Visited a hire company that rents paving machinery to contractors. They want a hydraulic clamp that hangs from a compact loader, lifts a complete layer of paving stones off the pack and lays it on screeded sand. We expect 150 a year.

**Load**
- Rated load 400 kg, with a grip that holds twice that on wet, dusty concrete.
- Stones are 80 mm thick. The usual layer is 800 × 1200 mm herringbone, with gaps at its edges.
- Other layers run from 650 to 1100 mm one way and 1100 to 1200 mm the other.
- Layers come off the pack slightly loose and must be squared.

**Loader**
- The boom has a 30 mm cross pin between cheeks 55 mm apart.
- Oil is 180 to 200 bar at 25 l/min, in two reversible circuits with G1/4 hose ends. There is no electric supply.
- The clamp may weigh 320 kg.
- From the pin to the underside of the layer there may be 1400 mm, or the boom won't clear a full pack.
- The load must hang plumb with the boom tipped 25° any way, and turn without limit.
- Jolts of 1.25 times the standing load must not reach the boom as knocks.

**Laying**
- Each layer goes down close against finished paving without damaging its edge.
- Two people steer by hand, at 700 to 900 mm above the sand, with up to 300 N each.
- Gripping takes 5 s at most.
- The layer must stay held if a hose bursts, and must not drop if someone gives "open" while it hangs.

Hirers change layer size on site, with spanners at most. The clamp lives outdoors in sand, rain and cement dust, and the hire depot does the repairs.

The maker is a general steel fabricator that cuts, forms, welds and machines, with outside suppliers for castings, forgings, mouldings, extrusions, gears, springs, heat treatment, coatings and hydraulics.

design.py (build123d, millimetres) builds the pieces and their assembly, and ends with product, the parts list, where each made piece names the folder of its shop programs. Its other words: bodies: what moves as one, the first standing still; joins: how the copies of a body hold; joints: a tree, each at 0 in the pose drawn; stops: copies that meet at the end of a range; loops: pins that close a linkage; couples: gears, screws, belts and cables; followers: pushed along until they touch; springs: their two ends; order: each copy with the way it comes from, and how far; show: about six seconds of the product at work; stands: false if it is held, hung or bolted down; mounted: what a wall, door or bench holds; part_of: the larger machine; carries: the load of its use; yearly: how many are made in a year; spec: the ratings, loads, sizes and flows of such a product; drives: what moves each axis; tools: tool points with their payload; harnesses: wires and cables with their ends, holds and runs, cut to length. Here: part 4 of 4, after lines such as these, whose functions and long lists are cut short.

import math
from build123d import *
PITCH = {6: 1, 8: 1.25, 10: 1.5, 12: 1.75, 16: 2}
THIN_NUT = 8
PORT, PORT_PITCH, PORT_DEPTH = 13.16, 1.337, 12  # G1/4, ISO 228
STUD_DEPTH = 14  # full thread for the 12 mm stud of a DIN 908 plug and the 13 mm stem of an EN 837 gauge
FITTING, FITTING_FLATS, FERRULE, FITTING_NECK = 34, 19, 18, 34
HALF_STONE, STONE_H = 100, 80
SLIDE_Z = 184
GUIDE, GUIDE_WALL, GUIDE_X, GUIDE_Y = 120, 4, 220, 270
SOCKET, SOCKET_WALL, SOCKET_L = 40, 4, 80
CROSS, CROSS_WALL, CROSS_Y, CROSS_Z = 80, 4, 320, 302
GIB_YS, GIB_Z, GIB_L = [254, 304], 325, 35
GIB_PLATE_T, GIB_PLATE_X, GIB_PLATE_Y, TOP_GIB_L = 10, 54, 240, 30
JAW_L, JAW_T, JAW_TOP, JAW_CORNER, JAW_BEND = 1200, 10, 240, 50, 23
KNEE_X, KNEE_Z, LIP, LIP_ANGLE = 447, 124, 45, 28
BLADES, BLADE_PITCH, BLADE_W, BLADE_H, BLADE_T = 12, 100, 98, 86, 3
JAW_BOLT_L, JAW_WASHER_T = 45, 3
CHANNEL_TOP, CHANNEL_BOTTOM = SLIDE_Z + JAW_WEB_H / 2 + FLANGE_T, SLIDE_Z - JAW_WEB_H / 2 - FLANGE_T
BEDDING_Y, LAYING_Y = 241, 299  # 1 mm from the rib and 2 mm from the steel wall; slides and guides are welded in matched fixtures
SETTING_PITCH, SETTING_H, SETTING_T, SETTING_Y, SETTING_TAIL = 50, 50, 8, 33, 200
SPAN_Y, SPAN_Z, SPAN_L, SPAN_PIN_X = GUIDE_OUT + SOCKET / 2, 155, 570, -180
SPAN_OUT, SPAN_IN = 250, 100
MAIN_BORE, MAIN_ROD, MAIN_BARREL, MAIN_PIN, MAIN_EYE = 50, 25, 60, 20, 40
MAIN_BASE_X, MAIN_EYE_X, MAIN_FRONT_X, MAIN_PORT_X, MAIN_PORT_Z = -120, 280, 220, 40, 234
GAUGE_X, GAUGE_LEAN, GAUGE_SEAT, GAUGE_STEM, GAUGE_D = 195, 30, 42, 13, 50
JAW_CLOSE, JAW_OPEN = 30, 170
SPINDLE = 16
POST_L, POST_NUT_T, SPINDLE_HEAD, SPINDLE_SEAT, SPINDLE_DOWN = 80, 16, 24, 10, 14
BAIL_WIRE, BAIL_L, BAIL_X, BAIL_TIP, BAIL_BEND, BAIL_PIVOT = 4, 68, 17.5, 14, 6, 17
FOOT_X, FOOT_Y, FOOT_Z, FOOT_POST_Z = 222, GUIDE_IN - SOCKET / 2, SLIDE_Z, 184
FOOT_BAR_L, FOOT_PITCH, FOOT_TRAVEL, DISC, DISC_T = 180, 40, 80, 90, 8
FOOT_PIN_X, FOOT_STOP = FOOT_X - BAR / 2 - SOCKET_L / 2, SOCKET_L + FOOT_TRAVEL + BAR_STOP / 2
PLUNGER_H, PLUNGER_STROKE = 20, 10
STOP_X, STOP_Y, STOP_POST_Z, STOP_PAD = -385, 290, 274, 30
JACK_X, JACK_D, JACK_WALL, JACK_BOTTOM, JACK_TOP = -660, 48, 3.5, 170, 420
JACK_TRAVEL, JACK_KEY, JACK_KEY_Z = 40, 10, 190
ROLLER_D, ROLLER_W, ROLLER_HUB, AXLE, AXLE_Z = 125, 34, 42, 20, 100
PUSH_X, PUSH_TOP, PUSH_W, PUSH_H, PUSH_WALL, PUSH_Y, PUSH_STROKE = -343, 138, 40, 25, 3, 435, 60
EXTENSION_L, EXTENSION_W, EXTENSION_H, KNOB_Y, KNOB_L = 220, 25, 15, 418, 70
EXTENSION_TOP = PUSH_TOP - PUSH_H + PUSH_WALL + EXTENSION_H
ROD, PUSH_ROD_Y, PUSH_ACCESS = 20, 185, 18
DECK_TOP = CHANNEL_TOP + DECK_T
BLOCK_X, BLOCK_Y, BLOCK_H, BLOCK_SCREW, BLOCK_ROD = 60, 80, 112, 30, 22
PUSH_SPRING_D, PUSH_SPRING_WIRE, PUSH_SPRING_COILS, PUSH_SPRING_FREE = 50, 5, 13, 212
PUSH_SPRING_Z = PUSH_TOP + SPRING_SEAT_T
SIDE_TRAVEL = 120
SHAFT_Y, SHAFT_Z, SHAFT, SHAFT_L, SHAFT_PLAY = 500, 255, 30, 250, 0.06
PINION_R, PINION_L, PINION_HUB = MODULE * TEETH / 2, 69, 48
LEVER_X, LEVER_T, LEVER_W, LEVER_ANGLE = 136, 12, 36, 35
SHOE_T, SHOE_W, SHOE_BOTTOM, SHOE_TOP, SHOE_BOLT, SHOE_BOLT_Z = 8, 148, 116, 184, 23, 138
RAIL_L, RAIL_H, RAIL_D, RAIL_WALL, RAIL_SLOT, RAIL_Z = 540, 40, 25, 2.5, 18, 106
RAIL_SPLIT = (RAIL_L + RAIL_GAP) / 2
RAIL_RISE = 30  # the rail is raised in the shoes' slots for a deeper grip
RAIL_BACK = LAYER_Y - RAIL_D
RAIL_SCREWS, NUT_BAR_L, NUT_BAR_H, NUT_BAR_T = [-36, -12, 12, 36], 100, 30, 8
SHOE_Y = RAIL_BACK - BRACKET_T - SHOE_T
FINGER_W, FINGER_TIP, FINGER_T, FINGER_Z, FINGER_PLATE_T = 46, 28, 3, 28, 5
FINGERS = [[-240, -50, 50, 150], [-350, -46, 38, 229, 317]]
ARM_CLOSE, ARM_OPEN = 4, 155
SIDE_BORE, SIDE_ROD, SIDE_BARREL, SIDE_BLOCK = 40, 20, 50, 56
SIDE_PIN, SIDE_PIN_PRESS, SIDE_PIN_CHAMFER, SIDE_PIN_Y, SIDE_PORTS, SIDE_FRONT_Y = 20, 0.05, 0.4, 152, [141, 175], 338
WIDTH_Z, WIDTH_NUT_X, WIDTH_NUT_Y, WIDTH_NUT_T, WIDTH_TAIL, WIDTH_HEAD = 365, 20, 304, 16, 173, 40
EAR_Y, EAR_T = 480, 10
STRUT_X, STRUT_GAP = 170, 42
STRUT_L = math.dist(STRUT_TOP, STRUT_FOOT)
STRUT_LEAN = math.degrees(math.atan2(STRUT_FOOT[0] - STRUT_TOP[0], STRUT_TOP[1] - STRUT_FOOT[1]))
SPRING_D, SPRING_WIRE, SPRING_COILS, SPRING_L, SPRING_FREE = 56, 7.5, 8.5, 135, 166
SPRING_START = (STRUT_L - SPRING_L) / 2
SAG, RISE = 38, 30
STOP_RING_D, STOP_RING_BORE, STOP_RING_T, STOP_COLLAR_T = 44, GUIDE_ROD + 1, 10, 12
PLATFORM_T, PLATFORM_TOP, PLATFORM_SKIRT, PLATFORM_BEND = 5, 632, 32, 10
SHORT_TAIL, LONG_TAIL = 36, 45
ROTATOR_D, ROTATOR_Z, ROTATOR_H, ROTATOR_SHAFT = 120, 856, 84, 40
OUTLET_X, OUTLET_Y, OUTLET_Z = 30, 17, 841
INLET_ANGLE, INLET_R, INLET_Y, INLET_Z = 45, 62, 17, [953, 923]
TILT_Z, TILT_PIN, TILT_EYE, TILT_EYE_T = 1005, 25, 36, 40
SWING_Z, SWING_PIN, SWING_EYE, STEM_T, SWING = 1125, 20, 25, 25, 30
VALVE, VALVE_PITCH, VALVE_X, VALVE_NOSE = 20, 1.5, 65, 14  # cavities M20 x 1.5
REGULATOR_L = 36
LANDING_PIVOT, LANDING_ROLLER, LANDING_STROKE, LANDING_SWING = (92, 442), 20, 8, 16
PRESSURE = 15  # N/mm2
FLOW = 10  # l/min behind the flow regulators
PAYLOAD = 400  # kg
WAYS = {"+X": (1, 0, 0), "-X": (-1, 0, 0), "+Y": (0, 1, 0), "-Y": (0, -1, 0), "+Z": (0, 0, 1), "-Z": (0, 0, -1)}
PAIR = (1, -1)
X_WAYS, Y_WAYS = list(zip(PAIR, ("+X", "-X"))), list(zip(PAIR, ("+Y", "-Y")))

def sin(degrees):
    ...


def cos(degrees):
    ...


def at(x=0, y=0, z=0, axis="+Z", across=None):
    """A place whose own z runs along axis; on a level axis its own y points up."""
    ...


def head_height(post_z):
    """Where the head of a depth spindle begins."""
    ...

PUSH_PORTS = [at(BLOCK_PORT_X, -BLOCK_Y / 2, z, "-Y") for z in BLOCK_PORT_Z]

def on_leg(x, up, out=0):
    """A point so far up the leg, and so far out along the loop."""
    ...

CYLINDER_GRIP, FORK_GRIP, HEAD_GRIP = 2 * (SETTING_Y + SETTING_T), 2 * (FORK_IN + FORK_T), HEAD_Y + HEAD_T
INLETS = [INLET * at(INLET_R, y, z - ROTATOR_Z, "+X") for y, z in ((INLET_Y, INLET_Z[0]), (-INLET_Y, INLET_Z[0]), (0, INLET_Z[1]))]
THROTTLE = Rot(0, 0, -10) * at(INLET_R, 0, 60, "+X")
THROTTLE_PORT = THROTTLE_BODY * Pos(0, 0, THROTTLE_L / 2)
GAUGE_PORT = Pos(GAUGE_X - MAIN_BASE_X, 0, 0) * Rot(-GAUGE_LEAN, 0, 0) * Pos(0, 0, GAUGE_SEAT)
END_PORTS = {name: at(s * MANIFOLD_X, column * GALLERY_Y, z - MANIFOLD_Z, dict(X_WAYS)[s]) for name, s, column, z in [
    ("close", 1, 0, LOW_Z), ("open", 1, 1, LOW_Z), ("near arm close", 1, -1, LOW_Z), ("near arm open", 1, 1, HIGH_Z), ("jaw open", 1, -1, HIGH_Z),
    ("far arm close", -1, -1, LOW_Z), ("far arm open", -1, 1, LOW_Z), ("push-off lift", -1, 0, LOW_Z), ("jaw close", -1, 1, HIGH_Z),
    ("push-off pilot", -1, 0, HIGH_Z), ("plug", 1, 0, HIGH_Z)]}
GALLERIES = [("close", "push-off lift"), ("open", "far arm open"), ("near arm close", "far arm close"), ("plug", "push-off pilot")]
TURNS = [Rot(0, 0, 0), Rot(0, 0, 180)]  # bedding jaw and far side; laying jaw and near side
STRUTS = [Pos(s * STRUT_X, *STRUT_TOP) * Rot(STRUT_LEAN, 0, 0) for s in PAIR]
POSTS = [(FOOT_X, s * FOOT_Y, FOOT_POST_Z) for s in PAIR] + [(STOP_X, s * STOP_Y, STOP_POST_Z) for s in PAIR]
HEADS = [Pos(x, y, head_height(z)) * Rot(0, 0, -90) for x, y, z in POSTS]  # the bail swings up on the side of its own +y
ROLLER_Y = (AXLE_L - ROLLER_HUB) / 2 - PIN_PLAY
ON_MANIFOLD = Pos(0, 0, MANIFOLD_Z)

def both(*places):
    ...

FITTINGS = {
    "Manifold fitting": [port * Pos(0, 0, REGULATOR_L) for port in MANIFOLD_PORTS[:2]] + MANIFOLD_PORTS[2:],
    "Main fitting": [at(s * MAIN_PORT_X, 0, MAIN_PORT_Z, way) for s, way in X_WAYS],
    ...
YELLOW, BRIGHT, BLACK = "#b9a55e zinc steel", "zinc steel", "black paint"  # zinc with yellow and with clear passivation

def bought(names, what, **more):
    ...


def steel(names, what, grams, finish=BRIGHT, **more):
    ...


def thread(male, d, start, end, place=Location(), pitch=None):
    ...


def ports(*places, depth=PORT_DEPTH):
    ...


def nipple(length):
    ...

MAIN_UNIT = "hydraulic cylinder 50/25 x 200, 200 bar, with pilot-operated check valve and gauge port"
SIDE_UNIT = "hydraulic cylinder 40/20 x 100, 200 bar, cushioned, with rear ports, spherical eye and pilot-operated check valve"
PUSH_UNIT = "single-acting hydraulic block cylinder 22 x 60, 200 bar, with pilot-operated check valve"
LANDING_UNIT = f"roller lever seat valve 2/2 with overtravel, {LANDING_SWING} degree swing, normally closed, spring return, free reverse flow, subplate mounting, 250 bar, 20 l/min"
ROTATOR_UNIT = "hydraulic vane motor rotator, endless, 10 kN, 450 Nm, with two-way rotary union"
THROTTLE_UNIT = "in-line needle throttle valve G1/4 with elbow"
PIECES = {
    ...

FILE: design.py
    **bought("Crank grip", "push-on grip 22 x 44 for 12 mm rod", material="rubber", finish="black rubber", grams=14),
    **steel("Main cylinder", MAIN_UNIT, 5200, BLACK, threads=ports(*[at(s * MAIN_PORT_X - MAIN_BASE_X, 0, MAIN_PORT_Z - SLIDE_Z, way) for s, way in X_WAYS])
            + ports(GAUGE_PORT, depth=STUD_DEPTH)),
    **steel("Main piston rod", MAIN_UNIT, 1900, "chrome"),
    **steel("Side cylinder", SIDE_UNIT, 2500, BLACK, threads=ports(*[at(-SIDE_BLOCK / 2, y - SIDE_PIN_Y, 0, "-X") for y in SIDE_PORTS])),
    **steel("Side piston rod", SIDE_UNIT, 550, "chrome", threads=[thread(True, 16, 0, 20)]),
    **steel("Push cylinder", PUSH_UNIT, 3500, BLACK, threads=ports(*PUSH_PORTS)),
    **steel("Push piston rod", PUSH_UNIT, 380, "chrome"),
    **steel("Rotator", ROTATOR_UNIT, 8000, BLACK, threads=ports(THROTTLE, *INLETS)),
    **steel("Rotator shaft", ROTATOR_UNIT, 2200, BLACK, threads=ports(*[at(OUTLET_X, s * OUTLET_Y, OUTLET_Z - ROTATOR_Z, "+X") for s in PAIR])),
    **steel("Throttle", THROTTLE_UNIT, 360, threads=nipple(PORT_DEPTH - 2) + ports(THROTTLE_PORT)),
    **bought("Throttle knob", THROTTLE_UNIT, material="ABS", finish="#1769a8 plastic", grams=25),
    **steel("Sequence valve", "air-vented cartridge sequence valve with bypass check, nose inlet, M20 x 1.5, 30 l/min", 130, threads=[thread(True, VALVE, 0, -PORT_DEPTH, pitch=VALVE_PITCH)]),
    **steel("Relief valve", "cartridge relief valve 80 to 150 bar, M20 x 1.5, 30 l/min", 130, threads=[thread(True, VALVE, 0, -PORT_DEPTH, pitch=VALVE_PITCH)]),
    **steel("Flow regulator", f"in-line flow regulator G1/4, {FLOW} l/min, free reverse flow, with seal", 75, threads=nipple(PORT_DEPTH) + ports(at(z=REGULATOR_L))),
    **steel("Landing valve", LANDING_UNIT, 450),
    **steel("Landing lever", LANDING_UNIT, 90),
    **steel("Gauge", f"pressure gauge {GAUGE_D} mm, 250 bar, G1/4 back entry, with seal", 140, "stainless steel", threads=nipple(GAUGE_STEM)),
    **steel("Port plug", "screw plug DIN 908 G1/4 with seal", 19, threads=nipple(PORT_DEPTH)),
    **steel("Manifold fitting, Main fitting, Push fitting, Outlet fitting, Inlet fitting", "crimped swivel hose fitting G1/4 with seal", 60, threads=nipple(PORT_DEPTH - 2)),
    **steel("Side fitting", "long crimped swivel hose fitting G1/4 with seal", 95, threads=nipple(PORT_DEPTH - 2)),
    **bought("Paver layer", "herringbone layer of 43 concrete pavers 200 x 100 x 80", material="concrete", finish="#cfa55c matt paint", grams=158000, prop=True),
}


# ======== Sub-assemblies; k is 0 for the far side or bedding jaw, 1 for the near side or laying jaw
def n(name, *numbers):
    return [f"{name}-{i}" for i in numbers or (1,)]


def every(name, count):
    return n(name, *range(1, count + 1))


def of(k, name, count=1):
    """The copies that belong to unit k, which has count of them."""
    return n(name, *range(k * count + 1, (k + 1) * count + 1))


def kit(k, **counts):
    return [copy for name, count in counts.items() for copy in of(k, name.replace("_", " "), count)]


def linch(*numbers):
    return n("Linch pin", *numbers) + n("Linch clip", *numbers)


def fingers(k, end=0):
    """Nuts, fingers, plates and bolts on the side rail of unit k, or on its right (1) or left (-1) rail end."""
    numbers = [k * len(FINGERS[0]) + i + 1 for i, x in enumerate(FINGERS[k]) if int(x / RAIL_SPLIT) == end]
    return [n(name, *numbers) for name in ("Channel nut", "Finger", "Finger plate", "Finger bolt") if numbers]


def spot(x, y, z, k=0):
    return list((TURNS[k] * Pos(x, y, z)).position)


def way(x, y, z, k=0):
    return [PAIR[k] * x, PAIR[k] * y, z]


SIDES = ("far", "near")
LOOPS, WEBS = n("Far handle loop") + n("Near handle loop"), n("Far handle web") + n("Near handle web")
BEDDING_FLANGES = n("Bedding flange") + n("Lower bedding flange")
DEPTH_STOPS = [f"{side} {kind}" for kind in ("disc foot", "depth stop") for side in SIDES]
DEPTH_SPINDLES, DEPTH_DISCS = every("Foot spindle", 2) + every("Stop spindle", 2), every("Foot disc", 2) + every("Stop disc", 2)
STRUT_FRAMES = both(*STRUTS)
JAW_KIT = dict(Jaw_web=1, Slide_packing=4, Slide_cap=2, Jaw_plate=1, Lamella=BLADES, Lamella_washer=2 * BLADES, Lamella_bolt=2 * BLADES, Dome_nut=2 * BLADES,
               Jaw_washer=7, Jaw_bolt=7, Jaw_nut_washer=7, Jaw_nut=7)

BODIES = {
    "boom": kit(0, Boom_clevis=1, Swing_pin=1) + linch(1),
    "hanger": kit(0, Fork=1, Stem=1, Stem_bush=1, Tilt_spacer=2, Tilt_pin=1, Pin_toggle=1) + linch(2),
    "rotator": kit(0, Rotator=1, Throttle=1, Throttle_knob=1, Inlet_fitting=4),
    "head": kit(0, Rotator_shaft=1, Outlet_fitting=2, Rotator_sleeve=1, Shaft_pin=1, Carriage=1, Carriage_rib=2, Head_pin=2, Head_rail=2, Head_floor=1, Horn_plate=4, Horn_floor=2, Horn_cap=4,
                Rod_boss=2, Long_guide_rod=1, Short_guide_rod=1, Stop_ring=2, Stop_collar=2, Stop_nut=2) + linch(3, 4, 5, 6, 8)
    + [copy for i in range(0, 8, 2) for copy in kit(i, Bobbin=2, Strut_bolt=1, Strut_nut=1)],
    "frame": kit(0, Guide_tube=2, Guide_web=2, Tie_tube=1, Cylinder_lug=2, Cradle=1, Bar_guide=4, Plunger_sleeve=2, Cross_tube=1, Saddle_plate=2, Saddle_cheek=4, Width_nut=2, Lug_plate=2, Manifold_base=1,
                 Wear_strip=16, Strip_insert=32, Strip_shim=16, Strip_screw=32, Gib_plate=2, Gib_screw=8, Gib_nut=8, Top_gib_screw=6, Top_gib_nut=6,
                 Main_cylinder=1, Cylinder_pin=1, Main_fitting=2, Bridge_pan=1, Bridge_sleeve=2, Bridge_bush=4, Bridge_rib=1, Buffer=1, Pier=4, Pier_ear=8, Wing=4,
                 Bridge_bolt=8, Bridge_nut=8, Manifold=1, Manifold_washer=2, Manifold_screw=2, Sequence_valve=3, Relief_valve=1, Flow_regulator=2, Landing_valve=1, Landing_screw=2, Gauge=1, Port_plug=2,
                 Cover_spacer=4, Valve_cover=1, Valve_cover_screw=4, Manifold_fitting=10) + linch(7)
    + [copy for i in range(1, 8, 2) for copy in kit(i, Bobbin=2, Strut_bolt=1, Strut_nut=1)],
    "landing lever": n("Landing lever"),
    "main rod": n("Main piston rod"),
    "setting pin": n("Setting pin"),
    "bedding jaw": BEDDING_FLANGES + kit(0, Bedding_slide=2, Setting_bar=2, Jaw_stop_pin=2, **JAW_KIT),
    "laying jaw": kit(1, **JAW_KIT) + kit(1, Post_nut=2)
    + kit(0, Laying_flange=2, Laying_slide=2, Span_bar=2, Span_stop_pin=4, Stop_column=2, Depth_post=2, Roller_arm=2, Arm_gusset=2, Roller_post=2, Post_cap=2, Post_weld_nut=2, Leg_guide_screw=2,
          Deck=1, Guide_sleeve=2, Guide_bush=2, Push_cylinder=1, Block_screw=2, Push_fitting=2, Push_spring=2),
    "push-off bar": kit(0, Push_bar=1, Bar_weld_nut=2, Push_rod=2, Push_rod_screw=2, Spring_seat=2, Yoke=1, Yoke_pin=3, Push_piston_rod=1),
    "layer": n("Paver layer"),
}
for i in range(4):
    BODIES[f"strut {i + 1} top"] = n("Strut hook", 2 * i + 1) + of(i, "Strut spring")
    BODIES[f"strut {i + 1} bottom"] = n("Strut hook", 2 * i + 2)
    BODIES[DEPTH_STOPS[i]] = [DEPTH_SPINDLES[i], DEPTH_DISCS[i]] + kit(i, Spindle_head=1, Disc_nut=1)
    BODIES[f"{DEPTH_STOPS[i]} bail"] = of(i, "Bail")
for k, side in enumerate(SIDES):
    BODIES[f"{side} side unit"] = [LOOPS[k], WEBS[k]] + kit(
        k, Side_beam=1, Beam_tail=1, Housing_back=1, Housing_side=2, Housing_roof=1, Housing_floor=1, Ear_plate=1, Gear_cover=1, Cover_screw=4, Rack_gate=1, Gate_brow=1, Gate_screw=2, Rack_pad=1, Pad_washer=2,
        Pad_screw=2, Side_cylinder=1, Anchor_pin=1, Side_fitting=2, Arm_bush=2, Grease_nipple=2, Handle_leg=2, Handle_plug=2, Handle_bolt=2, Handle_rung=1, Tube_pin=2, Tube_clip=2)
    BODIES[f"{side} rack"] = kit(k, Rack=1, Side_piston_rod=1)
    BODIES[f"{side} arm"] = kit(k, Pinion=1, Arm_shaft=1, Parallel_key=1, Lever_hub=2, Lever_pin=4, Lever=2, Lever_shoe=2, Shoe_cap=2, Shoe_rib=2)
    BODIES[f"{side} rail"] = sum(fingers(k), kit(k, Side_rail=1, Rail_bracket=2, Nut_bar=2, Rail_screw=8, Shoe_bolt=4, Shoe_washer=4, Shoe_nut=4))
    for j, end in enumerate(PAIR, 2 * k):
        BODIES[f"rail end {j + 1}"] = sum(fingers(k, end), kit(j, Rail_end=1, End_plate=1, Rail_end_screw=4) + of(j + 4, "Nut bar"))
    BODIES[f"{side} width spindle"] = kit(k, Width_spindle=1, Width_head=1, Thrust_nut=1, Width_stop_pin=1)
    BODIES[f"{side} crank"] = kit(k, Jack_spindle=1, Jack_collar=1, Crank_hub=1, Crank_pin=1, Crank=1, Crank_grip=1)
    BODIES[f"{side} roller leg"] = kit(k, Roller_leg=1, Leg_nut=1, Roller_axle=1, Roller_washer=2, Axle_washer=2, Axle_screw=2)
    BODIES[f"{side} foot bracket"] = kit(k, Foot_bar=1, Foot_stop_pin=1, Foot_post=1, Post_guide=1, Post_nut=1)
    BODIES[f"{side} span pin"] = of(k, "Lock pin")
    BODIES[f"{side} foot pin"] = of(k, "Index plunger")
    BODIES[f"{side} extension"] = of(k, "Bar extension")
    BODIES[f"{side} knob"] = of(k, "Clamp knob")
for i in range(4):
    BODIES[f"roller {i + 1}"] = of(i, "Roller")


# ======== Joints
def joint(name, kind, on, moves, place, axis, span=None, **more):
    return {"name": name, "type": kind, "on": on, "moves": moves, "at": place, "axis": list(axis), **({"range": span} if span else {}), **more}


def stop(name, value, first, second):
    return {"joint": name, "at": value, "between": first + second}


X, Y, Z = WAYS["+X"], WAYS["+Y"], WAYS["+Z"]
LEAD = PITCH[SPINDLE] / 360
RACK_RATE = math.radians(PINION_R)
PIN_OUT, KNOB_TURNS = SOCKET + 6, 10
BEDDING_IN = KNEE_X + JAW_T + JAW_WASHER_T - JAW_BOLT_L - MAIN_EYE_X - MAIN_EYE / 2
SET_DOWN = {"layer": STONE_H}  # spans, widths and depths are set on the empty clamp
# Both main spans are pinned every 50 mm. A jaw that is pinned further in than drawn has the two rail ends on its side taken off; the rails then clear a 570 mm span.
JOINTS = [
    joint("swing", "hinge", "boom", "hanger", spot(0, 0, SWING_Z), Y, [-SWING, SWING], holds_by="load"),
    joint("tilt", "hinge", "hanger", "rotator", spot(0, 0, TILT_Z), X, [-SWING, SWING], holds_by="load"),
    joint("rotate", "hinge", "rotator", "head", spot(0, 0, ROTATOR_Z), Z),
    joint("suspension", "slide", "head", "frame", spot(STRUT_X, 0, PLATFORM_TOP), Z, [-SAG, RISE], holds_by="load"),  # rests where the strut springs balance the weight
    joint("landing valve", "hinge", "frame", "landing lever", spot(LANDING_PIVOT[0], 0, LANDING_PIVOT[1]), Y, [0, LANDING_SWING]),
    joint("main jaw", "slide", "frame", "main rod", spot(MAIN_FRONT_X, 0, SLIDE_Z), X, [-JAW_CLOSE, JAW_OPEN]),
    joint("setting pin", "slide", "main rod", "setting pin", spot(MAIN_EYE_X, 0, SLIDE_Z), WAYS["-Y"], [0, CYLINDER_GRIP + 12], comes_out=True),
    joint("bedding span", "slide", "main rod", "bedding jaw", spot(MAIN_EYE_X, 0, SLIDE_Z), X, [-BEDDING_IN, SETTING_PITCH],
          after={**SET_DOWN, "setting pin": CYLINDER_GRIP + 12, "far arm": ARM_OPEN, "near arm": ARM_OPEN}, holds_by=n("Setting pin") + n("Setting bar")),
    joint("laying span", "slide", "frame", "laying jaw", spot(-GUIDE_X, LAYING_Y, SLIDE_Z), WAYS["-X"], [-SPAN_IN, SPAN_OUT],
          after={**SET_DOWN, "far span pin": PIN_OUT, "near span pin": PIN_OUT, "far arm": ARM_OPEN, "near arm": ARM_OPEN}, holds_by=n("Lock pin") + n("Span bar")),
    joint("push-off", "slide", "laying jaw", "push-off bar", spot(PUSH_X, 0, DECK_TOP), WAYS["-Z"], [0, PUSH_STROKE]),
    # The lamellae of both jaws hold the layer by friction, and it is free once they open
    joint("layer", "slide", "frame", "layer", spot(0, 0, STONE_H), WAYS["-Z"], [0, STONE_H], comes_out=True, holds_by=n("Lamella", 6) + n("Paver layer")),
]
STOPS = [
    *[stop("swing", s * SWING, n("Stem"), n("Boom clevis")) for s in PAIR],
    *[stop("tilt", s * SWING, n("Rotator"), n("Fork")) for s in PAIR],
    stop("suspension", -SAG, n("Stop ring"), n("Bridge sleeve")),
    stop("suspension", RISE, n("Rotator sleeve"), n("Buffer")),
    stop("bedding span", -BEDDING_IN, n("Jaw bolt", 4), n("Main piston rod")),
    stop("bedding span", SETTING_PITCH, n("Jaw stop pin"), n("Main piston rod")),
    stop("laying span", -SPAN_IN, n("Span stop pin", 1), n("Bar guide")),
    stop("laying span", SPAN_OUT, n("Span stop pin", 3), n("Bar guide")),
]
COUPLES, PINS, SPRINGS = [], [], []
for i, strut in enumerate(STRUT_FRAMES):
    top, bottom = f"strut {i + 1} top", f"strut {i + 1} bottom"
    eye, upper, lower, foot = [list((strut * Pos(0, 0, -down)).position) for down in (0, SPRING_START, SPRING_START + SPRING_L, STRUT_L)]
    JOINTS += [joint(f"strut {i + 1} eye", "hinge", "head", top, eye, X), joint(f"strut {i + 1}", "slide", top, bottom, upper, strut.z_axis.direction)]
    PINS.append({"between": [bottom, "frame"], "at": foot, "axis": X})
    SPRINGS.append({"copy": f"Strut spring-{i + 1}", "from": [top, lower], "to": [bottom, upper]})
for k, side in enumerate(SIDES):
    s, unit = PAIR[k], f"{side} side unit"
    JOINTS += [
        joint(f"{side} width", "slide", "frame", unit, spot(0, GUIDE_Y, CROSS_Z, k), way(*Y, k), [-SIDE_TRAVEL, SIDE_TRAVEL]),
        joint(f"{side} width spindle", "hinge", unit, f"{side} width spindle", spot(0, EAR_Y, WIDTH_Z, k), way(*Y, k), [-SIDE_TRAVEL / LEAD, SIDE_TRAVEL / LEAD], after=SET_DOWN),
        joint(f"{side} arm", "hinge", unit, f"{side} arm", spot(0, SHAFT_Y, SHAFT_Z, k), way(*X, k), [-ARM_CLOSE, ARM_OPEN]),
        joint(f"{side} rail height", "slide", f"{side} arm", f"{side} rail", spot(LEVER_X, SHOE_Y + SHOE_T, SHOE_BOLT_Z, k), Z, [0, RAIL_RISE], holds_by=kit(2 * k, Rail_bracket=1, Lever_shoe=1)),
        *[joint(f"rail end {j + 1}", "slide", f"{side} rail", f"rail end {j + 1}", spot(end * RAIL_SPLIT, RAIL_BACK, RAIL_Z, k), way(end, 0, 0, k), [0, NUT_BAR_L / 2], comes_out=True,
                after={f"{side} arm": ARM_OPEN}, holds_by=of(j, "End plate") + of(k, "Side rail")) for j, end in enumerate(PAIR, 2 * k)],
        joint(f"{side} rack", "slide", unit, f"{side} rack", spot(0, SIDE_FRONT_Y, CROSS_Z, k), way(0, -1, 0, k), [-ARM_CLOSE * RACK_RATE, ARM_OPEN * RACK_RATE]),
        joint(f"{side} crank", "hinge", "laying jaw", f"{side} crank", spot(JACK_X, s * STOP_Y, JACK_TOP), Z, [-JACK_TRAVEL / LEAD, JACK_TRAVEL / LEAD]),
        joint(f"{side} roller height", "slide", "laying jaw", f"{side} roller leg", spot(JACK_X, s * STOP_Y, JACK_BOTTOM), WAYS["-Z"], [-JACK_TRAVEL, JACK_TRAVEL]),
        *[joint(f"roller {2 * k + i + 1}", "hinge", f"{side} roller leg", f"roller {2 * k + i + 1}", spot(JACK_X, s * STOP_Y + t * ROLLER_Y, AXLE_Z), Y) for i, t in enumerate(PAIR)],
        joint(f"{side} span pin", "slide", "frame", f"{side} span pin", spot(SPAN_PIN_X, s * SPAN_Y, SPAN_Z), Z, [0, PIN_OUT], comes_out=True),
        joint(f"{side} foot pin", "slide", "frame", f"{side} foot pin", spot(FOOT_PIN_X, s * FOOT_Y, FOOT_Z), Z, [0, PLUNGER_STROKE]),
        joint(f"{side} foot reach", "slide", "frame", f"{side} foot bracket", spot(FOOT_PIN_X, s * FOOT_Y, FOOT_Z), X, [0, FOOT_TRAVEL],
              after={f"{side} foot pin": PLUNGER_STROKE}, holds_by=of(k, "Index plunger") + of(k, "Foot bar")),
        joint(f"{side} knob", "screw", "push-off bar", f"{side} knob", spot(PUSH_X, s * KNOB_Y, PUSH_TOP), Z, [0, 360 * KNOB_TURNS], pitch=PITCH[12], comes_out=True),
        joint(f"{side} extension", "slide", "push-off bar", f"{side} extension", spot(PUSH_X, s * KNOB_Y, EXTENSION_TOP), way(*Y, k), [0, EXTENSION_L], comes_out=True,
              after={f"{side} knob": 360, f"{side} arm": ARM_OPEN}, holds_by=kit(k, Clamp_knob=1, Bar_extension=1)),
    ]
    COUPLES += [
        {"follows": f"{side} rack", "drive": f"{side} arm", "ratio": RACK_RATE, "between": kit(k, Rack=1, Pinion=1)},
        {"follows": f"{side} width", "drive": f"{side} width spindle", "ratio": LEAD, "between": kit(k, Width_nut=1, Width_spindle=1)},
        {"follows": f"{side} roller height", "drive": f"{side} crank", "ratio": LEAD, "between": kit(k, Leg_nut=1, Jack_spindle=1)},
    ]
    STOPS += [
        stop(f"{side} width spindle", -SIDE_TRAVEL / LEAD, of(k, "Housing back"), of(k, "Guide tube")),
        stop(f"{side} width spindle", SIDE_TRAVEL / LEAD, of(k, "Width stop pin"), of(k, "Width nut")),
        *[stop(f"{side} crank", t * JACK_TRAVEL / LEAD, of(k, "Leg guide screw"), of(k, "Roller leg")) for t in PAIR],
        *[stop(f"{side} rail height", end, of(4 * k, "Shoe bolt"), of(2 * k, "Lever shoe")) for end in (0, RAIL_RISE)],
        stop(f"{side} foot reach", 0, of(k, "Foot post"), of(k + 2, "Bar guide")),
        stop(f"{side} foot reach", FOOT_TRAVEL, of(k, "Foot stop pin"), of(k + 2, "Bar guide")),
    ]
    SPRINGS.append({"copy": f"Push spring-{k + 1}", "from": ["laying jaw", spot(PUSH_X, s * PUSH_ROD_Y, CHANNEL_TOP)], "to": ["push-off bar", spot(PUSH_X, s * PUSH_ROD_Y, PUSH_SPRING_Z)]})
DEPTH_RISE = [SLIDE_Z - GUIDE / 2 - STONE_H - DISC_T] * 2 + [CHANNEL_BOTTOM - STONE_H - DISC_T - THIN_NUT] * 2
for (x, y, z), name, on, rise, head in zip(POSTS, DEPTH_STOPS, ("far foot bracket", "near foot bracket", "laying jaw", "laying jaw"), DEPTH_RISE, HEADS):
    JOINTS += [
        joint(name, "screw", on, name, spot(x, y, z + POST_L), Z, [-SPINDLE_DOWN / LEAD, rise / LEAD], pitch=PITCH[SPINDLE], after={**SET_DOWN, f"{name} bail": 180}),
        joint(f"{name} bail", "hinge", name, f"{name} bail", spot(x, y, head_height(z) + BAIL_PIVOT), head.x_axis.direction, [0, 180], slack=True),
    ]

# Oil circuit, 180 to 200 bar and 25 l/min from the carrier; there is nothing electric.
#   Two hoses turn the rotator, one of them through the throttle. Close and Open pass through its shaft and the sleeved bow,
#   and enter the manifold through flow regulators, which set the speed of arms and jaw.
#   Close: the push-off bar lifts at 33 bar, a sequence valve lets the side arms square the layer at 50 bar, and a second lets the main cylinder pull at 70 bar.
#   The relief valve limits the grip to 80 to 150 bar. A check valve in each of the four cylinders then holds jaw, arms and bar, also if a hose fails.
#   Open, hanging: only the side arms rise. The landing valve keeps the Release gallery shut, however long the lever is held.
#   Open, set down: the head has sunk onto its buffer and the long guide rod holds the landing valve open. Release unlocks the push-off cylinder,
#   whose springs put the bar on the stones, and at 70 bar a third sequence valve opens the jaw.
#   A touch of Close lifts the bar again before the arms move. Return oil passes the bypass checks of the idle valves.
MAIN_PULL = round(PRESSURE * math.pi / 4 * (MAIN_BORE ** 2 - MAIN_ROD ** 2), -3)
ARM_TORQUE = round(PRESSURE * math.pi / 4 * SIDE_BORE ** 2 * PINION_R / 1000)
SIDE_PUSH = round(1000 * ARM_TORQUE / (SHAFT_Z - (FINGER_Z + STONE_H) / 2), -2)
PUSH_LIFT = round(PRESSURE * math.pi / 4 * BLOCK_ROD ** 2, -2)
PUSH_RATE = 81500 * PUSH_SPRING_WIRE ** 4 / (8 * (PUSH_SPRING_D - PUSH_SPRING_WIRE) ** 3 * PUSH_SPRING_COILS)
PUSH_BLOW = round(2 * PUSH_RATE * (PUSH_SPRING_FREE - CHANNEL_TOP + PUSH_SPRING_Z), -1)
JAW_SPEED, RACK_SPEED, PUSH_SPEED = [round(FLOW * 1e6 / 60 / (math.pi / 4 * square)) for square in (MAIN_BORE ** 2 - MAIN_ROD ** 2, 2 * SIDE_BORE ** 2, BLOCK_ROD ** 2)]  # on Close
DRIVES = [
    {"joint": "rotate", "by": kit(0, Rotator=1, Rotator_shaft=1), "rated": 350, "peak": 450, "speed": 90},
    {"joint": "main jaw", "by": kit(0, Main_cylinder=1, Main_piston_rod=1), "rated": MAIN_PULL, "peak": MAIN_PULL, "speed": JAW_SPEED},
    *[{"joint": f"{side} arm", "by": kit(k, Side_cylinder=1, Side_piston_rod=1), "rated": 0.9 * ARM_TORQUE, "peak": ARM_TORQUE, "speed": round(RACK_SPEED / RACK_RATE)} for k, side in enumerate(SIDES)],
    # The cylinder only lifts. Rated is the springs' force at the start of the blow, peak what the cylinder has to spare against them
    {"joint": "push-off", "by": kit(0, Push_cylinder=1, Push_piston_rod=1), "rated": PUSH_BLOW, "peak": PUSH_LIFT - PUSH_BLOW, "speed": PUSH_SPEED},
]


# ======== Joins; all welds are MAG fillet or plug welds, made before plating
def join(how, firsts, seconds):
    """Joins the copies pair by pair; the shorter list is shared out evenly."""
    count = max(len(firsts), len(seconds))
    return [[firsts[i * len(firsts) // count], seconds[i * len(seconds) // count], how] for i in range(count)]


WELDS = [
    ("Guide web", 2, "Guide tube", 2), ("Tie tube", 1, "Guide tube", 2), ("Cylinder lug", 2, "Tie tube", 1), ("Bar guide", 2, "Guide tube", 2), ("Saddle plate", 2, "Guide tube", 2),
    ("Saddle plate", 2, "Cross tube", 1), ("Saddle cheek", 4, "Guide tube", 2), ("Saddle cheek", 4, "Cross tube", 1), ("Saddle cheek", 4, "Saddle plate", 2),
    ("Width nut", 2, "Cross tube", 1), ("Lug plate", 2, "Cross tube", 1), ("Manifold base", 1, "Cross tube", 1), ("Cradle", 1, "Guide tube", 2),
    ("Gib plate", 2, "Cross tube", 1), ("Gib plate", 2, "Saddle cheek", 4), ("Beam tail", 2, "Side beam", 2), ("Beam tail", 2, "Housing back", 2),
    ("Shoe cap", 4, "Lever shoe", 4), ("Shoe rib", 4, "Lever shoe", 4), ("Shoe rib", 4, "Shoe cap", 4), ("Post guide", 2, "Foot post", 2), ("Rod boss", 2, "Horn plate", 4),
    ("Deck", 1, "Laying flange", 1), ("Guide sleeve", 2, "Deck", 1), ("Stop column", 2, "Laying flange", 1), ("Roller arm", 2, "Stop column", 2),
    ("Arm gusset", 2, "Roller arm", 2), ("Roller post", 2, "Roller arm", 2), ("Post cap", 2, "Roller post", 2), ("Post weld nut", 2, "Roller post", 2),
    ("Foot post", 2, "Foot bar", 2), ("Depth post", 2, "Stop column", 2), ("Leg nut", 2, "Roller leg", 2), ("Roller axle", 2, "Roller leg", 2),
    ("Jack collar", 2, "Jack spindle", 2), ("Crank", 2, "Crank hub", 2), ("Bar weld nut", 2, "Push bar", 1),
    ("Housing back", 2, "Side beam", 2), ("Housing side", 4, "Housing back", 2), ("Housing roof", 2, "Housing side", 4), ("Housing roof", 2, "Housing back", 2),
    ("Housing floor", 2, "Housing side", 4), ("Ear plate", 2, "Housing roof", 2), ("Lever", 4, "Lever hub", 4), ("Lever shoe", 4, "Lever", 4),
    ("Gate brow", 2, "Rack gate", 2), ("Width head", 2, "Width spindle", 2), ("Handle plug", 4, "Handle leg", 4), ("Handle rung", 2, "Handle leg", 4),
    ("Pier", 4, "Bridge pan", 1), ("Pier ear", 8, "Pier", 4), ("Wing", 4, "Pier", 4), ("Horn floor", 2, "Horn plate", 4), ("Rotator sleeve", 1, "Carriage", 1),
    ("Carriage rib", 2, "Carriage", 1), ("Carriage rib", 2, "Rotator sleeve", 1), ("Stem", 1, "Fork", 1), ("Pin toggle", 1, "Tilt pin", 1),
    ("Bridge sleeve", 2, "Bridge pan", 1), ("Bridge rib", 1, "Bridge pan", 1), ("Bridge rib", 1, "Bridge sleeve", 2), ("Head floor", 1, "Head rail", 2),
]
PRESSED = [("Guide bush", 2, "Guide sleeve", 2), ("Arm bush", 4, "Housing side", 4), ("Crank pin", 2, "Crank hub", 2), ("Crank pin", 2, "Jack spindle", 2), ("Crank grip", 2, "Crank", 2),
           ("Yoke pin", 3, "Yoke", 1), ("Yoke pin", 2, "Push rod", 2), ("Lever pin", 8, "Lever hub", 4), ("Lever pin", 8, "Arm shaft", 2),
           ("Anchor pin", 2, "Side beam", 2), ("Anchor pin", 2, "Side cylinder", 2), ("Width stop pin", 2, "Width spindle", 2),
           ("Foot stop pin", 2, "Foot bar", 2), ("Jaw stop pin", 2, "Setting bar", 2), ("Stem bush", 1, "Stem", 1), ("Strip insert", 32, "Wear strip", 16)]
JOINS = [
    *[pair for how, rows in (("weld", WELDS), ("press", PRESSED)) for a, i, b, j in rows for pair in join(how, every(a, i), every(b, j))],
    *join("weld", BEDDING_FLANGES + kit(0, Bedding_slide=2, Setting_bar=2), n("Jaw web", 1)),
    *join("weld", kit(0, Laying_flange=2, Laying_slide=2, Span_bar=2), n("Jaw web", 2)),
    *join("weld", every("Slide packing", 8), BEDDING_FLANGES + every("Laying flange", 2)),
    *join("weld", every("Slide packing", 8), 2 * every("Bedding slide", 2) + 2 * every("Laying slide", 2)),
    *join("weld", every("Slide cap", 4), kit(0, Bedding_slide=2, Laying_slide=2)),
    *join("weld", every("Arm gusset", 2), every("Depth post", 2)),
    *join("weld", n("Bar guide", 3, 4), every("Guide tube", 2)),
    *join("weld", every("Plunger sleeve", 2), n("Bar guide", 3, 4)),
    *join("weld", every("Post nut", 4), kit(0, Foot_post=2, Depth_post=2)),
    *join("weld", every("Spindle head", 4), DEPTH_SPINDLES),
    *join("weld", WEBS, LOOPS),
    *join("weld", every("Horn cap", 4), n("Horn plate", 1, 3)),
    *join("weld", every("Horn cap", 4), n("Horn plate", 2, 4)),
    *join("weld", every("Head rail", 2), n("Horn plate", 2, 4, 2, 4)),
    *join("weld", n("Head floor"), n("Horn plate", 2, 4)),
    *[pair for how in ("press", "weld") for pair in join(how, kit(0, Long_guide_rod=1, Short_guide_rod=1), every("Rod boss", 2))],
    *join("press", every("Span stop pin", 4), n("Span bar", 1, 2, 1, 2)),
    *join("press", every("Bridge bush", 4), n("Bridge sleeve", 1, 2, 1, 2)),
    *join("press", n("Yoke pin", 3), n("Push piston rod")),
    *join("snap", every("Tube clip", 4), every("Handle leg", 4)),
    *join("glue", n("Buffer"), n("Bridge pan")),
    *join("glue", every("Stop ring", 2), every("Stop collar", 2)),
]


# ======== Order of assembly
def put(names, side=None, travel=60, k=0):
    return {"put": names, **({"from": way(*WAYS.get(side, side), k), "travel": travel} if side else {})}


def put_each(names, sides, travel=60, k=0):
    """One step for each way; the copies are shared out evenly."""
    share = len(names) // len(sides)
    return [put(names[i * share:(i + 1) * share], side, travel, k) for i, side in enumerate(sides)]


def group(name, steps, side=None, travel=60, k=0):
    """Built aside, then put in."""
    return [{"group": name, "steps": steps}, put([f"@{name}"], side, travel, k)]


BOTH_X, BOTH_Y = ("+X", "-X"), ("+Y", "-Y")


def strip_steps(i):
    back = ("+Z", "-Z")[i // 4 % 2]
    return group(f"wear strip {i + 1}", [put(of(i, "Wear strip")), put(of(i, "Strip insert", 2), back, 20), put(of(i, "Strip shim"), back, 20)], BOTH_X[i % 2], 240, i // 8)


def guide_steps(k):
    return group(f"guide {k + 1}", [put(of(k, "Guide tube")), put(of(k, "Guide web"), "+X", 2 * GUIDE_X + 20)], BOTH_Y[k])

def frame_steps():
    return [
        put(n("Tie tube")), *put_each(every("Cylinder lug", 2), BOTH_Y, 200), *guide_steps(0), *guide_steps(1), put(n("Cradle"), "-Z"),
        *put_each(every("Bar guide", 4), ("+Y", "-Y", "-Y", "+Y")), put(every("Saddle plate", 2), "+Z"), put(n("Cross tube"), "+Z", 100),
        put(n("Saddle cheek", 1, 4), "+X"), put(n("Saddle cheek", 2, 3), "-X"), put(kit(0, Width_nut=2, Lug_plate=2, Manifold_base=1), "+Z"), put(every("Gib plate", 2), "+Z"),
        *[put(kit(k, Plunger_sleeve=1, Index_plunger=1), "+Z") for k in range(2)],  # the pin is out while its sleeve is welded and plated
        *[step for i in range(16) for step in strip_steps(i)],
        *put_each(every("Strip screw", 32), ("+Z", "-Z", "+Z", "-Z"), 25),
        put(kit(0, Main_cylinder=1, Main_piston_rod=1), "+X", 400), put(n("Cylinder pin"), "+Y", 100), put(linch(7), "+Z"),
        *put_each(every("Main fitting", 2), BOTH_X, 30), put(n("Gauge"), tuple(GAUGE_PORT.z_axis.direction), 30),
    ]


def jaw_beam_steps(k, slide, bar, flanges):
    return [put(of(k, "Jaw web")), put(every(slide, 2), "-X", 30, k), put(of(k, "Slide cap", 2), "-X", 30, k), put(every(bar, 2), "-X", 30, k),
            *put_each(of(k, "Slide packing", 4), ("+Z", "-Z"), 30), *put_each(flanges, ("+Z", "-Z"), 30)]


def jaw_plate_steps(k):
    out, inward = (cos(LIP_ANGLE), 0, -sin(LIP_ANGLE)), (-cos(LIP_ANGLE), 0, sin(LIP_ANGLE))
    plate = [put(of(k, "Jaw plate")), put(of(k, "Lamella", BLADES), inward, 30, k), put(of(k, "Lamella washer", 2 * BLADES), inward, 30, k),
             put(of(k, "Lamella bolt", 2 * BLADES), inward, 30, k), put(of(k, "Dome nut", 2 * BLADES), out, 30, k)]
    return [*group(f"jaw plate {k + 1}", plate, "+X", 20, k), put(of(k, "Jaw washer", 7), "+X", 20, k), put(of(k, "Jaw bolt", 7), "+X", 45, k),
            put(of(k, "Jaw nut washer", 7), "-X", 25, k), put(of(k, "Jaw nut", 7), "-X", 25, k)]


def depth_stop_steps(i):
    return [*group(DEPTH_STOPS[i], [put([DEPTH_SPINDLES[i]]), put(of(i, "Spindle head"), "+Z", 30)], "+Z", 330),
            put(of(i, "Disc nut"), "-Z", 25), put([DEPTH_DISCS[i]], "-Z", 25), put(of(i, "Bail"), tuple(HEADS[i].y_axis.direction), 40)]


def jack_steps(k):
    leg = [put(of(k, "Roller leg")), put(of(k, "Leg nut"), "+Z", 30), put(of(k, "Roller axle"), "+Y", 100)]
    leg += [step for name in ("Roller washer", "Roller", "Axle washer", "Axle screw") for step in put_each(of(k, name, 2), BOTH_Y)]
    return [*group(f"jack spindle {k + 1}", [put(of(k, "Jack spindle")), put(of(k, "Jack collar"), "+Z")], "-Z", 300),
            *group(f"crank {k + 1}", [put(of(k, "Crank hub")), put(of(k, "Crank"), "+X"), put(of(k, "Crank grip"), "-Z")], "+Z"), put(of(k, "Crank pin"), "+Y", 40, k),
            *group(f"roller leg {k + 1}", leg, "-Z", 180), put(of(k, "Leg guide screw"), "-X", 20)]


def laying_jaw_steps():
    bar = [put(n("Push bar")), put(every("Bar weld nut", 2), "+Z"), put(every("Push rod", 2), "+Z"), put(every("Push rod screw", 2), "-Z", 70),
           put(every("Spring seat", 2), "+Z", 260), put(every("Push spring", 2), "+Z", 260), *put_each(every("Bar extension", 2), BOTH_Y, 230)]
    return [
        *jaw_beam_steps(1, "Laying slide", "Span bar", every("Laying flange", 2)), put(n("Deck"), "+Z"), put(every("Guide sleeve", 2), "+Z"),
        put(every("Stop column", 2), "+Z"), put(every("Depth post", 2), "+Z"), put(n("Post nut", 3, 4), "+Z"),
        put(every("Roller arm", 2), "-X"), put(every("Arm gusset", 2), "+Z"), put(every("Roller post", 2), "-X"), put(every("Post cap", 2), "+Z"), put(every("Post weld nut", 2), "-X"),
        put(every("Guide bush", 2), "+Z"), put(n("Span stop pin", 1, 2), "+Z"), *depth_stop_steps(2), *depth_stop_steps(3), *jaw_plate_steps(1), *jack_steps(0), *jack_steps(1),
        put(kit(0, Push_cylinder=1, Push_piston_rod=1), "+Z"), put(every("Block screw", 2), "+Z", 130), put(every("Push fitting", 2), "-Y", 30),
        *group("push-off bar", bar, "-Z", 360), put(n("Yoke"), "+Z"), put(every("Yoke pin", 3), "+X", 30), put(every("Clamp knob", 2), "+Z", 120),
    ]


def finger_steps(k, end=0):
    moves = [("+X", RAIL_L)] + 3 * [("+Y", 30)]
    return [put(names, side, travel, k) for names, (side, travel) in zip(fingers(k, end), moves)]


def side_unit_steps(k):
    def add(name, side, travel=60, count=1):
        return put(of(k, name, count), side, travel, k)

    unit = [
        put(of(k, "Side beam")), add("Beam tail", "-X"), add("Housing back", "+Y"), add("Housing side", "+Y", count=2), add("Housing roof", "+Z"), add("Housing floor", "-Z"), add("Ear plate", "+Z"),
        add("Rack pad", "+Y", 90), add("Pad washer", "+Z", count=2), add("Pad screw", "+Z", count=2),
        *group(f"side cylinder {k + 1}", [put(kit(k, Side_cylinder=1, Side_piston_rod=1)), add("Rack", "+Y", 30)], "-Y", 650, k), add("Anchor pin", "+Z", 80),
        {"put": of(k, "Pinion"), "path": [[0, 0, -10], way(0, 100, 0, k)]},
        *group(f"arm shaft {k + 1}", [put(of(k, "Arm shaft")), add("Parallel key", "+Z", 20)], "+X", 200, k), *put_each(of(k, "Arm bush", 2), BOTH_X, 100, k),
    ]
    for i, side in enumerate(BOTH_X):
        j = 2 * k + i
        lever = [put(of(j, "Lever hub")), put(of(j, "Lever"), (0, sin(LEVER_ANGLE), -cos(LEVER_ANGLE)), 30, k), *[put(of(j, name), "+Y", 50, k) for name in ("Lever shoe", "Shoe cap", "Shoe rib")]]
        unit += group(f"lever {j + 1}", lever, side, 90, k)
    unit += [add("Lever pin", "-Z", count=4), add("Grease nipple", "-Z", 20, 2),
             add("Gear cover", "+Y", 120), add("Cover screw", "+Y", 30, 4),
             *group(f"rack gate {k + 1}", [put(of(k, "Rack gate")), add("Gate brow", "+Y", 30)], "+Z", 60), add("Gate screw", "+Y", 30, 2)]
    rail = [put(of(k, "Side rail")), *put_each(of(k, "Nut bar", 2), BOTH_X, 200, k), add("Rail bracket", "-Y", count=2), add("Rail screw", "-Y", 30, 8), *finger_steps(k)]
    ends, gibs = [], []
    for j, (end, side) in enumerate(X_WAYS, 2 * k):
        steps = [put(of(j, "Rail end")), put(of(j + 4, "Nut bar"), side, 180, k), put(of(j, "End plate"), "-Y", 30, k), put(of(j, "Rail end screw", 4), "-Y", 30, k), *finger_steps(k, end)]
        ends += group(f"rail end {j + 1}", steps, side, 70, k)
    for j, side in enumerate(("+X", "+X", "-X", "-X"), 4 * k):
        gibs += group(f"gib screw {j + 1}", [put(of(j, "Gib nut")), put(of(j, "Gib screw"), side, GIB_L, k)], side, 30, k)
    for j in range(3 * k, 3 * k + 3):
        gibs += group(f"top gib screw {j + 1}", [put(of(j, "Top gib nut")), put(of(j, "Top gib screw"), "+Z", TOP_GIB_L)], "+Z", 30)
    return [
        *group(f"side unit {k + 1}", unit, "+Y", 350, k), add("Side fitting", "-X", 50, 2), *gibs,
        add("Thrust nut", "+Z"), *group(f"width spindle {k + 1}", [put(of(k, "Width spindle")), add("Width head", "+Y")], "+Y", 340, k), add("Width stop pin", "+X", 30),
        *group(f"side rail {k + 1}", rail + ends, "+Y", 60, k), add("Shoe bolt", "+Y", 40, 4), add("Shoe washer", "-Y", 30, 4), add("Shoe nut", "-Y", 30, 4),
    ]


def handle_steps(k):
    legs = [put(of(k, "Handle rung")), *put_each(of(k, "Handle leg", 2), BOTH_X, 30, k), put(of(k, "Handle plug", 2), "+Y", 30, k)]
    return [*group(f"handle legs {k + 1}", legs, "+Z", 60, k), put(of(k, "Handle bolt", 2), "+Y", 40, k),
            *group(f"handle loop {k + 1}", [put([LOOPS[k]]), put([WEBS[k]], (0, sin(45), -cos(45)), 60, k)], on_leg(0, 1), 90, k), *[put(kit(2 * k + i, Tube_pin=1, Tube_clip=1), "+X", 60, k) for i in range(2)]]


def manifold_steps():
    block = [put(n("Manifold")), *put_each(kit(0, Sequence_valve=3, Relief_valve=1), ("-Y", "+Y"), 50), *put_each(every("Port plug", 2), ("+X", "+Z"), 30),
             put(kit(0, Landing_valve=1, Landing_lever=1), "+Z"), put(every("Landing screw", 2), "+Z"), put(every("Flow regulator", 2), "+X", 30),
             put(n("Manifold fitting", *range(1, 6)), "+X", 30), put(n("Manifold fitting", *range(6, 11)), "-X", 30)]
    return [*group("manifold", block, "+Z", 100), put(every("Manifold washer", 2), "+Z"), put(every("Manifold screw", 2), "+Z", 100),
            put(every("Cover spacer", 4), "+Z"), put(n("Valve cover"), "+Z"), put(every("Valve cover screw", 4), "+Z")]


def suspension_steps():
    bridge = [put(n("Bridge pan")), put(every("Pier", 4), "-Z"), *put_each(every("Pier ear", 8), BOTH_Y), put(every("Wing", 4), "-Z"),
              put(every("Bridge sleeve", 2), "+Z"), put(n("Bridge rib"), "-Z"), *put_each(every("Bridge bush", 4), ("+Z", "-Z")), put(n("Buffer"), "+Z")]
    head = [put(every("Head rail", 2))]
    for k, rod in enumerate(("Long guide rod", "Short guide rod")):
        outer, inner = of(k, "Horn plate", 2)
        head += group(f"horn {k + 1}", [put(of(k, "Horn floor")), put(of(k, "Rod boss"), "+Z"), put(n(rod), "-Z"), put([inner], "-X", 30, k), put(of(k, "Horn cap", 2), "+X", 30, k), put([outer], "+X", 30, k)], "+X", 30, k)
    head += [put(n("Head floor"), "-Z"), *group("carriage", [put(n("Carriage")), put(n("Rotator sleeve"), "+Z", 100), put(every("Carriage rib", 2), "-Z")], "+Z", 100),
             put(every("Head pin", 2), "+Y", 220), *[put(linch(i), "+Z") for i in range(3, 7)]]
    stops = [("Stop ring", LONG_TAIL + STOP_RING_T + 1), ("Stop collar", LONG_TAIL + 1), ("Stop nut", LONG_TAIL - STOP_COLLAR_T + 1)]
    steps = [*group("bridge", bridge, "+Z", 200), *put_each(every("Bridge bolt", 8), BOTH_Y, 35),
             *[{"put": of(i, "Bridge nut", 2), "path": [way(0, -18, 0, i // 2), way(PAIR[i % 2] * 90, 0, 0, i // 2)]} for i in range(4)],
             *group("head", head, "+Z", 200), *[{"put": of(k, name), "path": [[0, 0, -down], way(60, 0, 0, k)]} for k in range(2) for name, down in stops]]
    for i, strut in enumerate(STRUT_FRAMES):
        up, k = strut.z_axis.direction, i // 2
        steps += group(f"strut {i + 1}", [put(of(i, "Strut spring")), *put_each(of(i, "Strut hook", 2), (tuple(-up), tuple(up)), 280), *put_each(of(i, "Bobbin", 4), BOTH_X * 2, 30, k)], (0, up.Z, sin(STRUT_LEAN)), 100, k)
        steps += [put(of(i, "Strut bolt", 2), BOTH_X[1 - i % 2], 75, k), put(of(i, "Strut nut", 2), BOTH_X[i % 2], 30, k)]
    return steps


def hanger_steps():
    rotator = [put(kit(0, Rotator=1, Rotator_shaft=1)), put(kit(0, Throttle=1, Throttle_knob=1), tuple(THROTTLE.z_axis.direction), 30),
               *put_each(every("Inlet fitting", 4), [tuple(port.z_axis.direction) for port in FITTINGS["Inlet fitting"]], 30), put(every("Outlet fitting", 2), "+X", 30)]
    return [*group("rotator", rotator, "+Z"), put(n("Shaft pin"), "+X", 90), put(linch(8), "+Y"),
            *put_each(every("Tilt spacer", 2), BOTH_X, 20), *group("fork", [put(n("Fork")), put(n("Stem"), "+Z"), put(n("Stem bush"), "+Y", 30)], "+Z", 100),
            *group("tilt pin", [put(n("Tilt pin")), put(n("Pin toggle"), "-X")], "-X", 150), put(linch(2), "+Z"),
            put(n("Boom clevis"), "+Z", 70), put(n("Swing pin"), "+Y", 80), put(linch(1), "+Z")]


# All weldments are welded and plated before anything is fitted; each is listed where it is first needed
ORDER = frame_steps()
for k in range(2):
    ORDER += group(f"foot bracket {k + 1}", [put(of(k, "Foot bar")), put(of(k, "Foot post"), "+X"), put(of(k, "Post nut"), "+Z"), put(of(k, "Post guide"), "-Z"), *depth_stop_steps(k)], "+X", 220)
    ORDER[-1]["aside"] = {f"Index plunger-{k + 1}": [0, 0, PLUNGER_STROKE]}
ORDER += [
    put(every("Foot stop pin", 2), "-Z"),
    *group("laying jaw", laying_jaw_steps(), "-X", 440), put(n("Span stop pin", 3, 4), "+Z"), put(n("Lock pin", 1, 2), "+Z"),
    *group("bedding jaw", [*jaw_beam_steps(0, "Bedding slide", "Setting bar", BEDDING_FLANGES), *jaw_plate_steps(0)], "+X", 440),
    *put_each(every("Jaw stop pin", 2), BOTH_Y, 25), put(n("Setting pin"), "-Y", CYLINDER_GRIP + 12),
    *side_unit_steps(0), *side_unit_steps(1), *manifold_steps(), *suspension_steps(), *hanger_steps(),
    *handle_steps(0), *handle_steps(1), put(n("Paver layer"), "-Z", 90),
]


# ======== Hoses
SUPPLY_HOSE, CYLINDER_HOSE, HOSE_WALL = 14, 12, 3  # least bend radius 45 and 40 mm
PORTS_OF = {"Manifold": n("Manifold"), "Main": n("Main cylinder"), "Side": n("Side cylinder", 1, 1, 2, 2), "Push": n("Push cylinder"), "Outlet": n("Rotator shaft"), "Inlet": n("Rotator")}


def fitting(kind, number):
    place, units = FITTINGS[f"{kind} fitting"][number - 1], PORTS_OF[kind]
    return {"on": units[(number - 1) % len(units)], "drawn": f"{kind} fitting-{number}", "by": "fitting",
            "at": list((place * Pos(0, 0, FITTING + FITTING_NECK * (kind == "Side"))).position), "out": list(place.z_axis.direction)}


def line(start, end, d):
    return {"kind": f"black hydraulic hose DN{d - 2 * HOSE_WALL}, compact wire braid, 225 bar", "colour": "black", "d": d, "from": start, "to": end}


def hose(name, start, end, length, points, d=CYLINDER_HOSE, **more):
    return {"name": name, "ends": {"a": start, "b": end}, "runs": [["a", length, *points, "b"]], "cables": [line("a", "b", d)], **more}


def boom_hose(name, number, length, points, end, lean):
    out = [sin(lean) * cos(INLET_ANGLE), sin(lean) * sin(INLET_ANGLE), -cos(lean)]
    return hose(name, fitting("Inlet", number), {"by": "open", "at": end, "out": out}, length, points, SUPPLY_HOSE)


HOSES = [
    boom_hose("Close", 1, 600, [[170, 215, 950], [275, 330, 1020]], [276, 322, 1147], 12),
    boom_hose("Open", 2, 540, [[180, 165, 955], [215, 215, 1010]], [114, 120, 1160], 42),
    boom_hose("Turn left", 3, 620, [[185, 200, 925], [275, 300, 1020]], [222, 274, 1151], 45),
    boom_hose("Turn right", 4, 510, [[265, 175, 930], [290, 235, 1020]], [160, 170, 1157], 45),
    {"name": "Hose bow",
     "ends": {"close in": fitting("Outlet", 2), "open in": fitting("Outlet", 1), "close out": fitting("Manifold", 1), "open out": fitting("Manifold", 2)},
     "holds": {"top": {"at": [205, 10, 810], "along": [1, 0.2, -0.5]}, "foot": {"at": [262, 33, 365], "along": [-1, -0.4, 0.05]}},
     "runs": [["close in", 149, "top"], ["open in", 147, "top"], ["foot", 99, "close out"], ["foot", 94, "open out"],
              {"via": ["top", 705, [298, 70, 722], [362, 130, 615], [388, 160, 502], [376, 140, 405], [325, 80, 368], "foot"], "cover": "sleeve"}],
     "cables": [line("close in", "close out", SUPPLY_HOSE), line("open in", "open out", SUPPLY_HOSE)]},
    hose("Jaw open", fitting("Manifold", 5), fitting("Main", 1), 310, [[210, -22, 347], [172, -8, 259]]),
    hose("Jaw close", fitting("Manifold", 9), fitting("Main", 2), 295, [[-203, 24, 346], [-166, 8, 262]]),
    hose("Near arm close", fitting("Manifold", 3), fitting("Side", 3), 430, [[280, -70, 352], [252, -150, 300]]),
    hose("Near arm open", fitting("Manifold", 4), fitting("Side", 4), 460, [[270, -23, 390], [243, -138, 330]]),
    hose("Far arm close", fitting("Manifold", 6), fitting("Side", 1), 460, [[-200, 0, 350], [-215, 70, 330], [-240, 150, 310], [-180, 165, 302]]),
    hose("Far arm open", fitting("Manifold", 7), fitting("Side", 2), 440, [[-275, 80, 352], [-250, 175, 308]]),
    hose("Push-off lift", fitting("Manifold", 8), fitting("Push", 1), 580, [[-215, -90, 350], [-230, -220, 320], [-305, -170, 295]]),
    hose("Push-off pilot", fitting("Manifold", 10), fitting("Push", 2), 580, [[-215, -90, 400], [-230, -220, 360], [-305, -170, 330]]),
]

PUSH_GAP = PUSH_TOP - PUSH_H - STONE_H
EMPTY_RISE = 13  # where the suspension hangs without a layer, 9 mm short of the landing valve
ARMS_UP, ARMS_DOWN = {"far arm": ARM_OPEN, "near arm": ARM_OPEN}, {"far arm": 0, "near arm": 0}
product = {
    "name": "Hydraulic paving stone clamp",
    "yearly": 150,
    "pieces": PIECES,
    "bodies": BODIES,
    "joins": JOINS,
    "joints": JOINTS,
    "stops": STOPS,
    "loops": PINS,
    "couples": COUPLES,
    "followers": [{"joint": "landing valve", "between": kit(0, Landing_lever=1, Long_guide_rod=1), "toward": -1}],
    "springs": SPRINGS,
    "drives": DRIVES,
    "tools": [{"on": "Cross tube-1", "at": spot(0, 0, STONE_H / 2), "payload_kg": PAYLOAD}],
    "carries": [{"on": every("Lamella", 2 * BLADES), "newtons": 9.81 * PAYLOAD}],
    "order": ORDER,
    "harnesses": HOSES,
    "show": [
        {"move": {"rotate": 90, "swing": 2, "tilt": -2}, "seconds": 1},
        {"move": {**ARMS_UP, "swing": 0, "tilt": 0}, "seconds": 1.5},
        {"move": {"suspension": RISE}, "seconds": 0.4},
        {"move": {"push-off": PUSH_GAP}, "seconds": 0.2},
        {"move": {"main jaw": 100}, "seconds": 1.2},
        {"move": {"push-off": PUSH_STROKE, "suspension": EMPTY_RISE, "layer": STONE_H}, "seconds": 0.5},
        {"move": {"push-off": 0}, "seconds": 0.2},
        {"move": {"suspension": RISE, "layer": 0}, "seconds": 0.5},
        {"move": ARMS_DOWN, "seconds": 1.5},
        {"move": {"main jaw": 0}, "seconds": 0.9},
        {"move": {"suspension": 0}, "seconds": 0.3},
        {"move": {"rotate": 0}, "seconds": 1},
    ],
    "stands": False,
    "mounted": n("Boom clevis"),
    "part_of": "compact wheel loader",
    "spec": {
        "grams": 250000,
        "loads": [{"on": f"Jaw plate-{k + 1}", "newtons": MAIN_PULL, "way": way(*X, k)} for k in range(2)]
        + [{"on": f"Side rail-{k + 1}", "newtons": SIDE_PUSH, "way": way(*Y, k)} for k in range(2)],
        "flows": [{"of": "hydraulic oil", "bar": 200, "in": list((ON_MANIFOLD * END_PORTS[a]).position), "out": list((ON_MANIFOLD * END_PORTS[b]).position), "bore": 5}
                  for a, b in GALLERIES[:3] + [("open", "near arm open")]],
    },
}
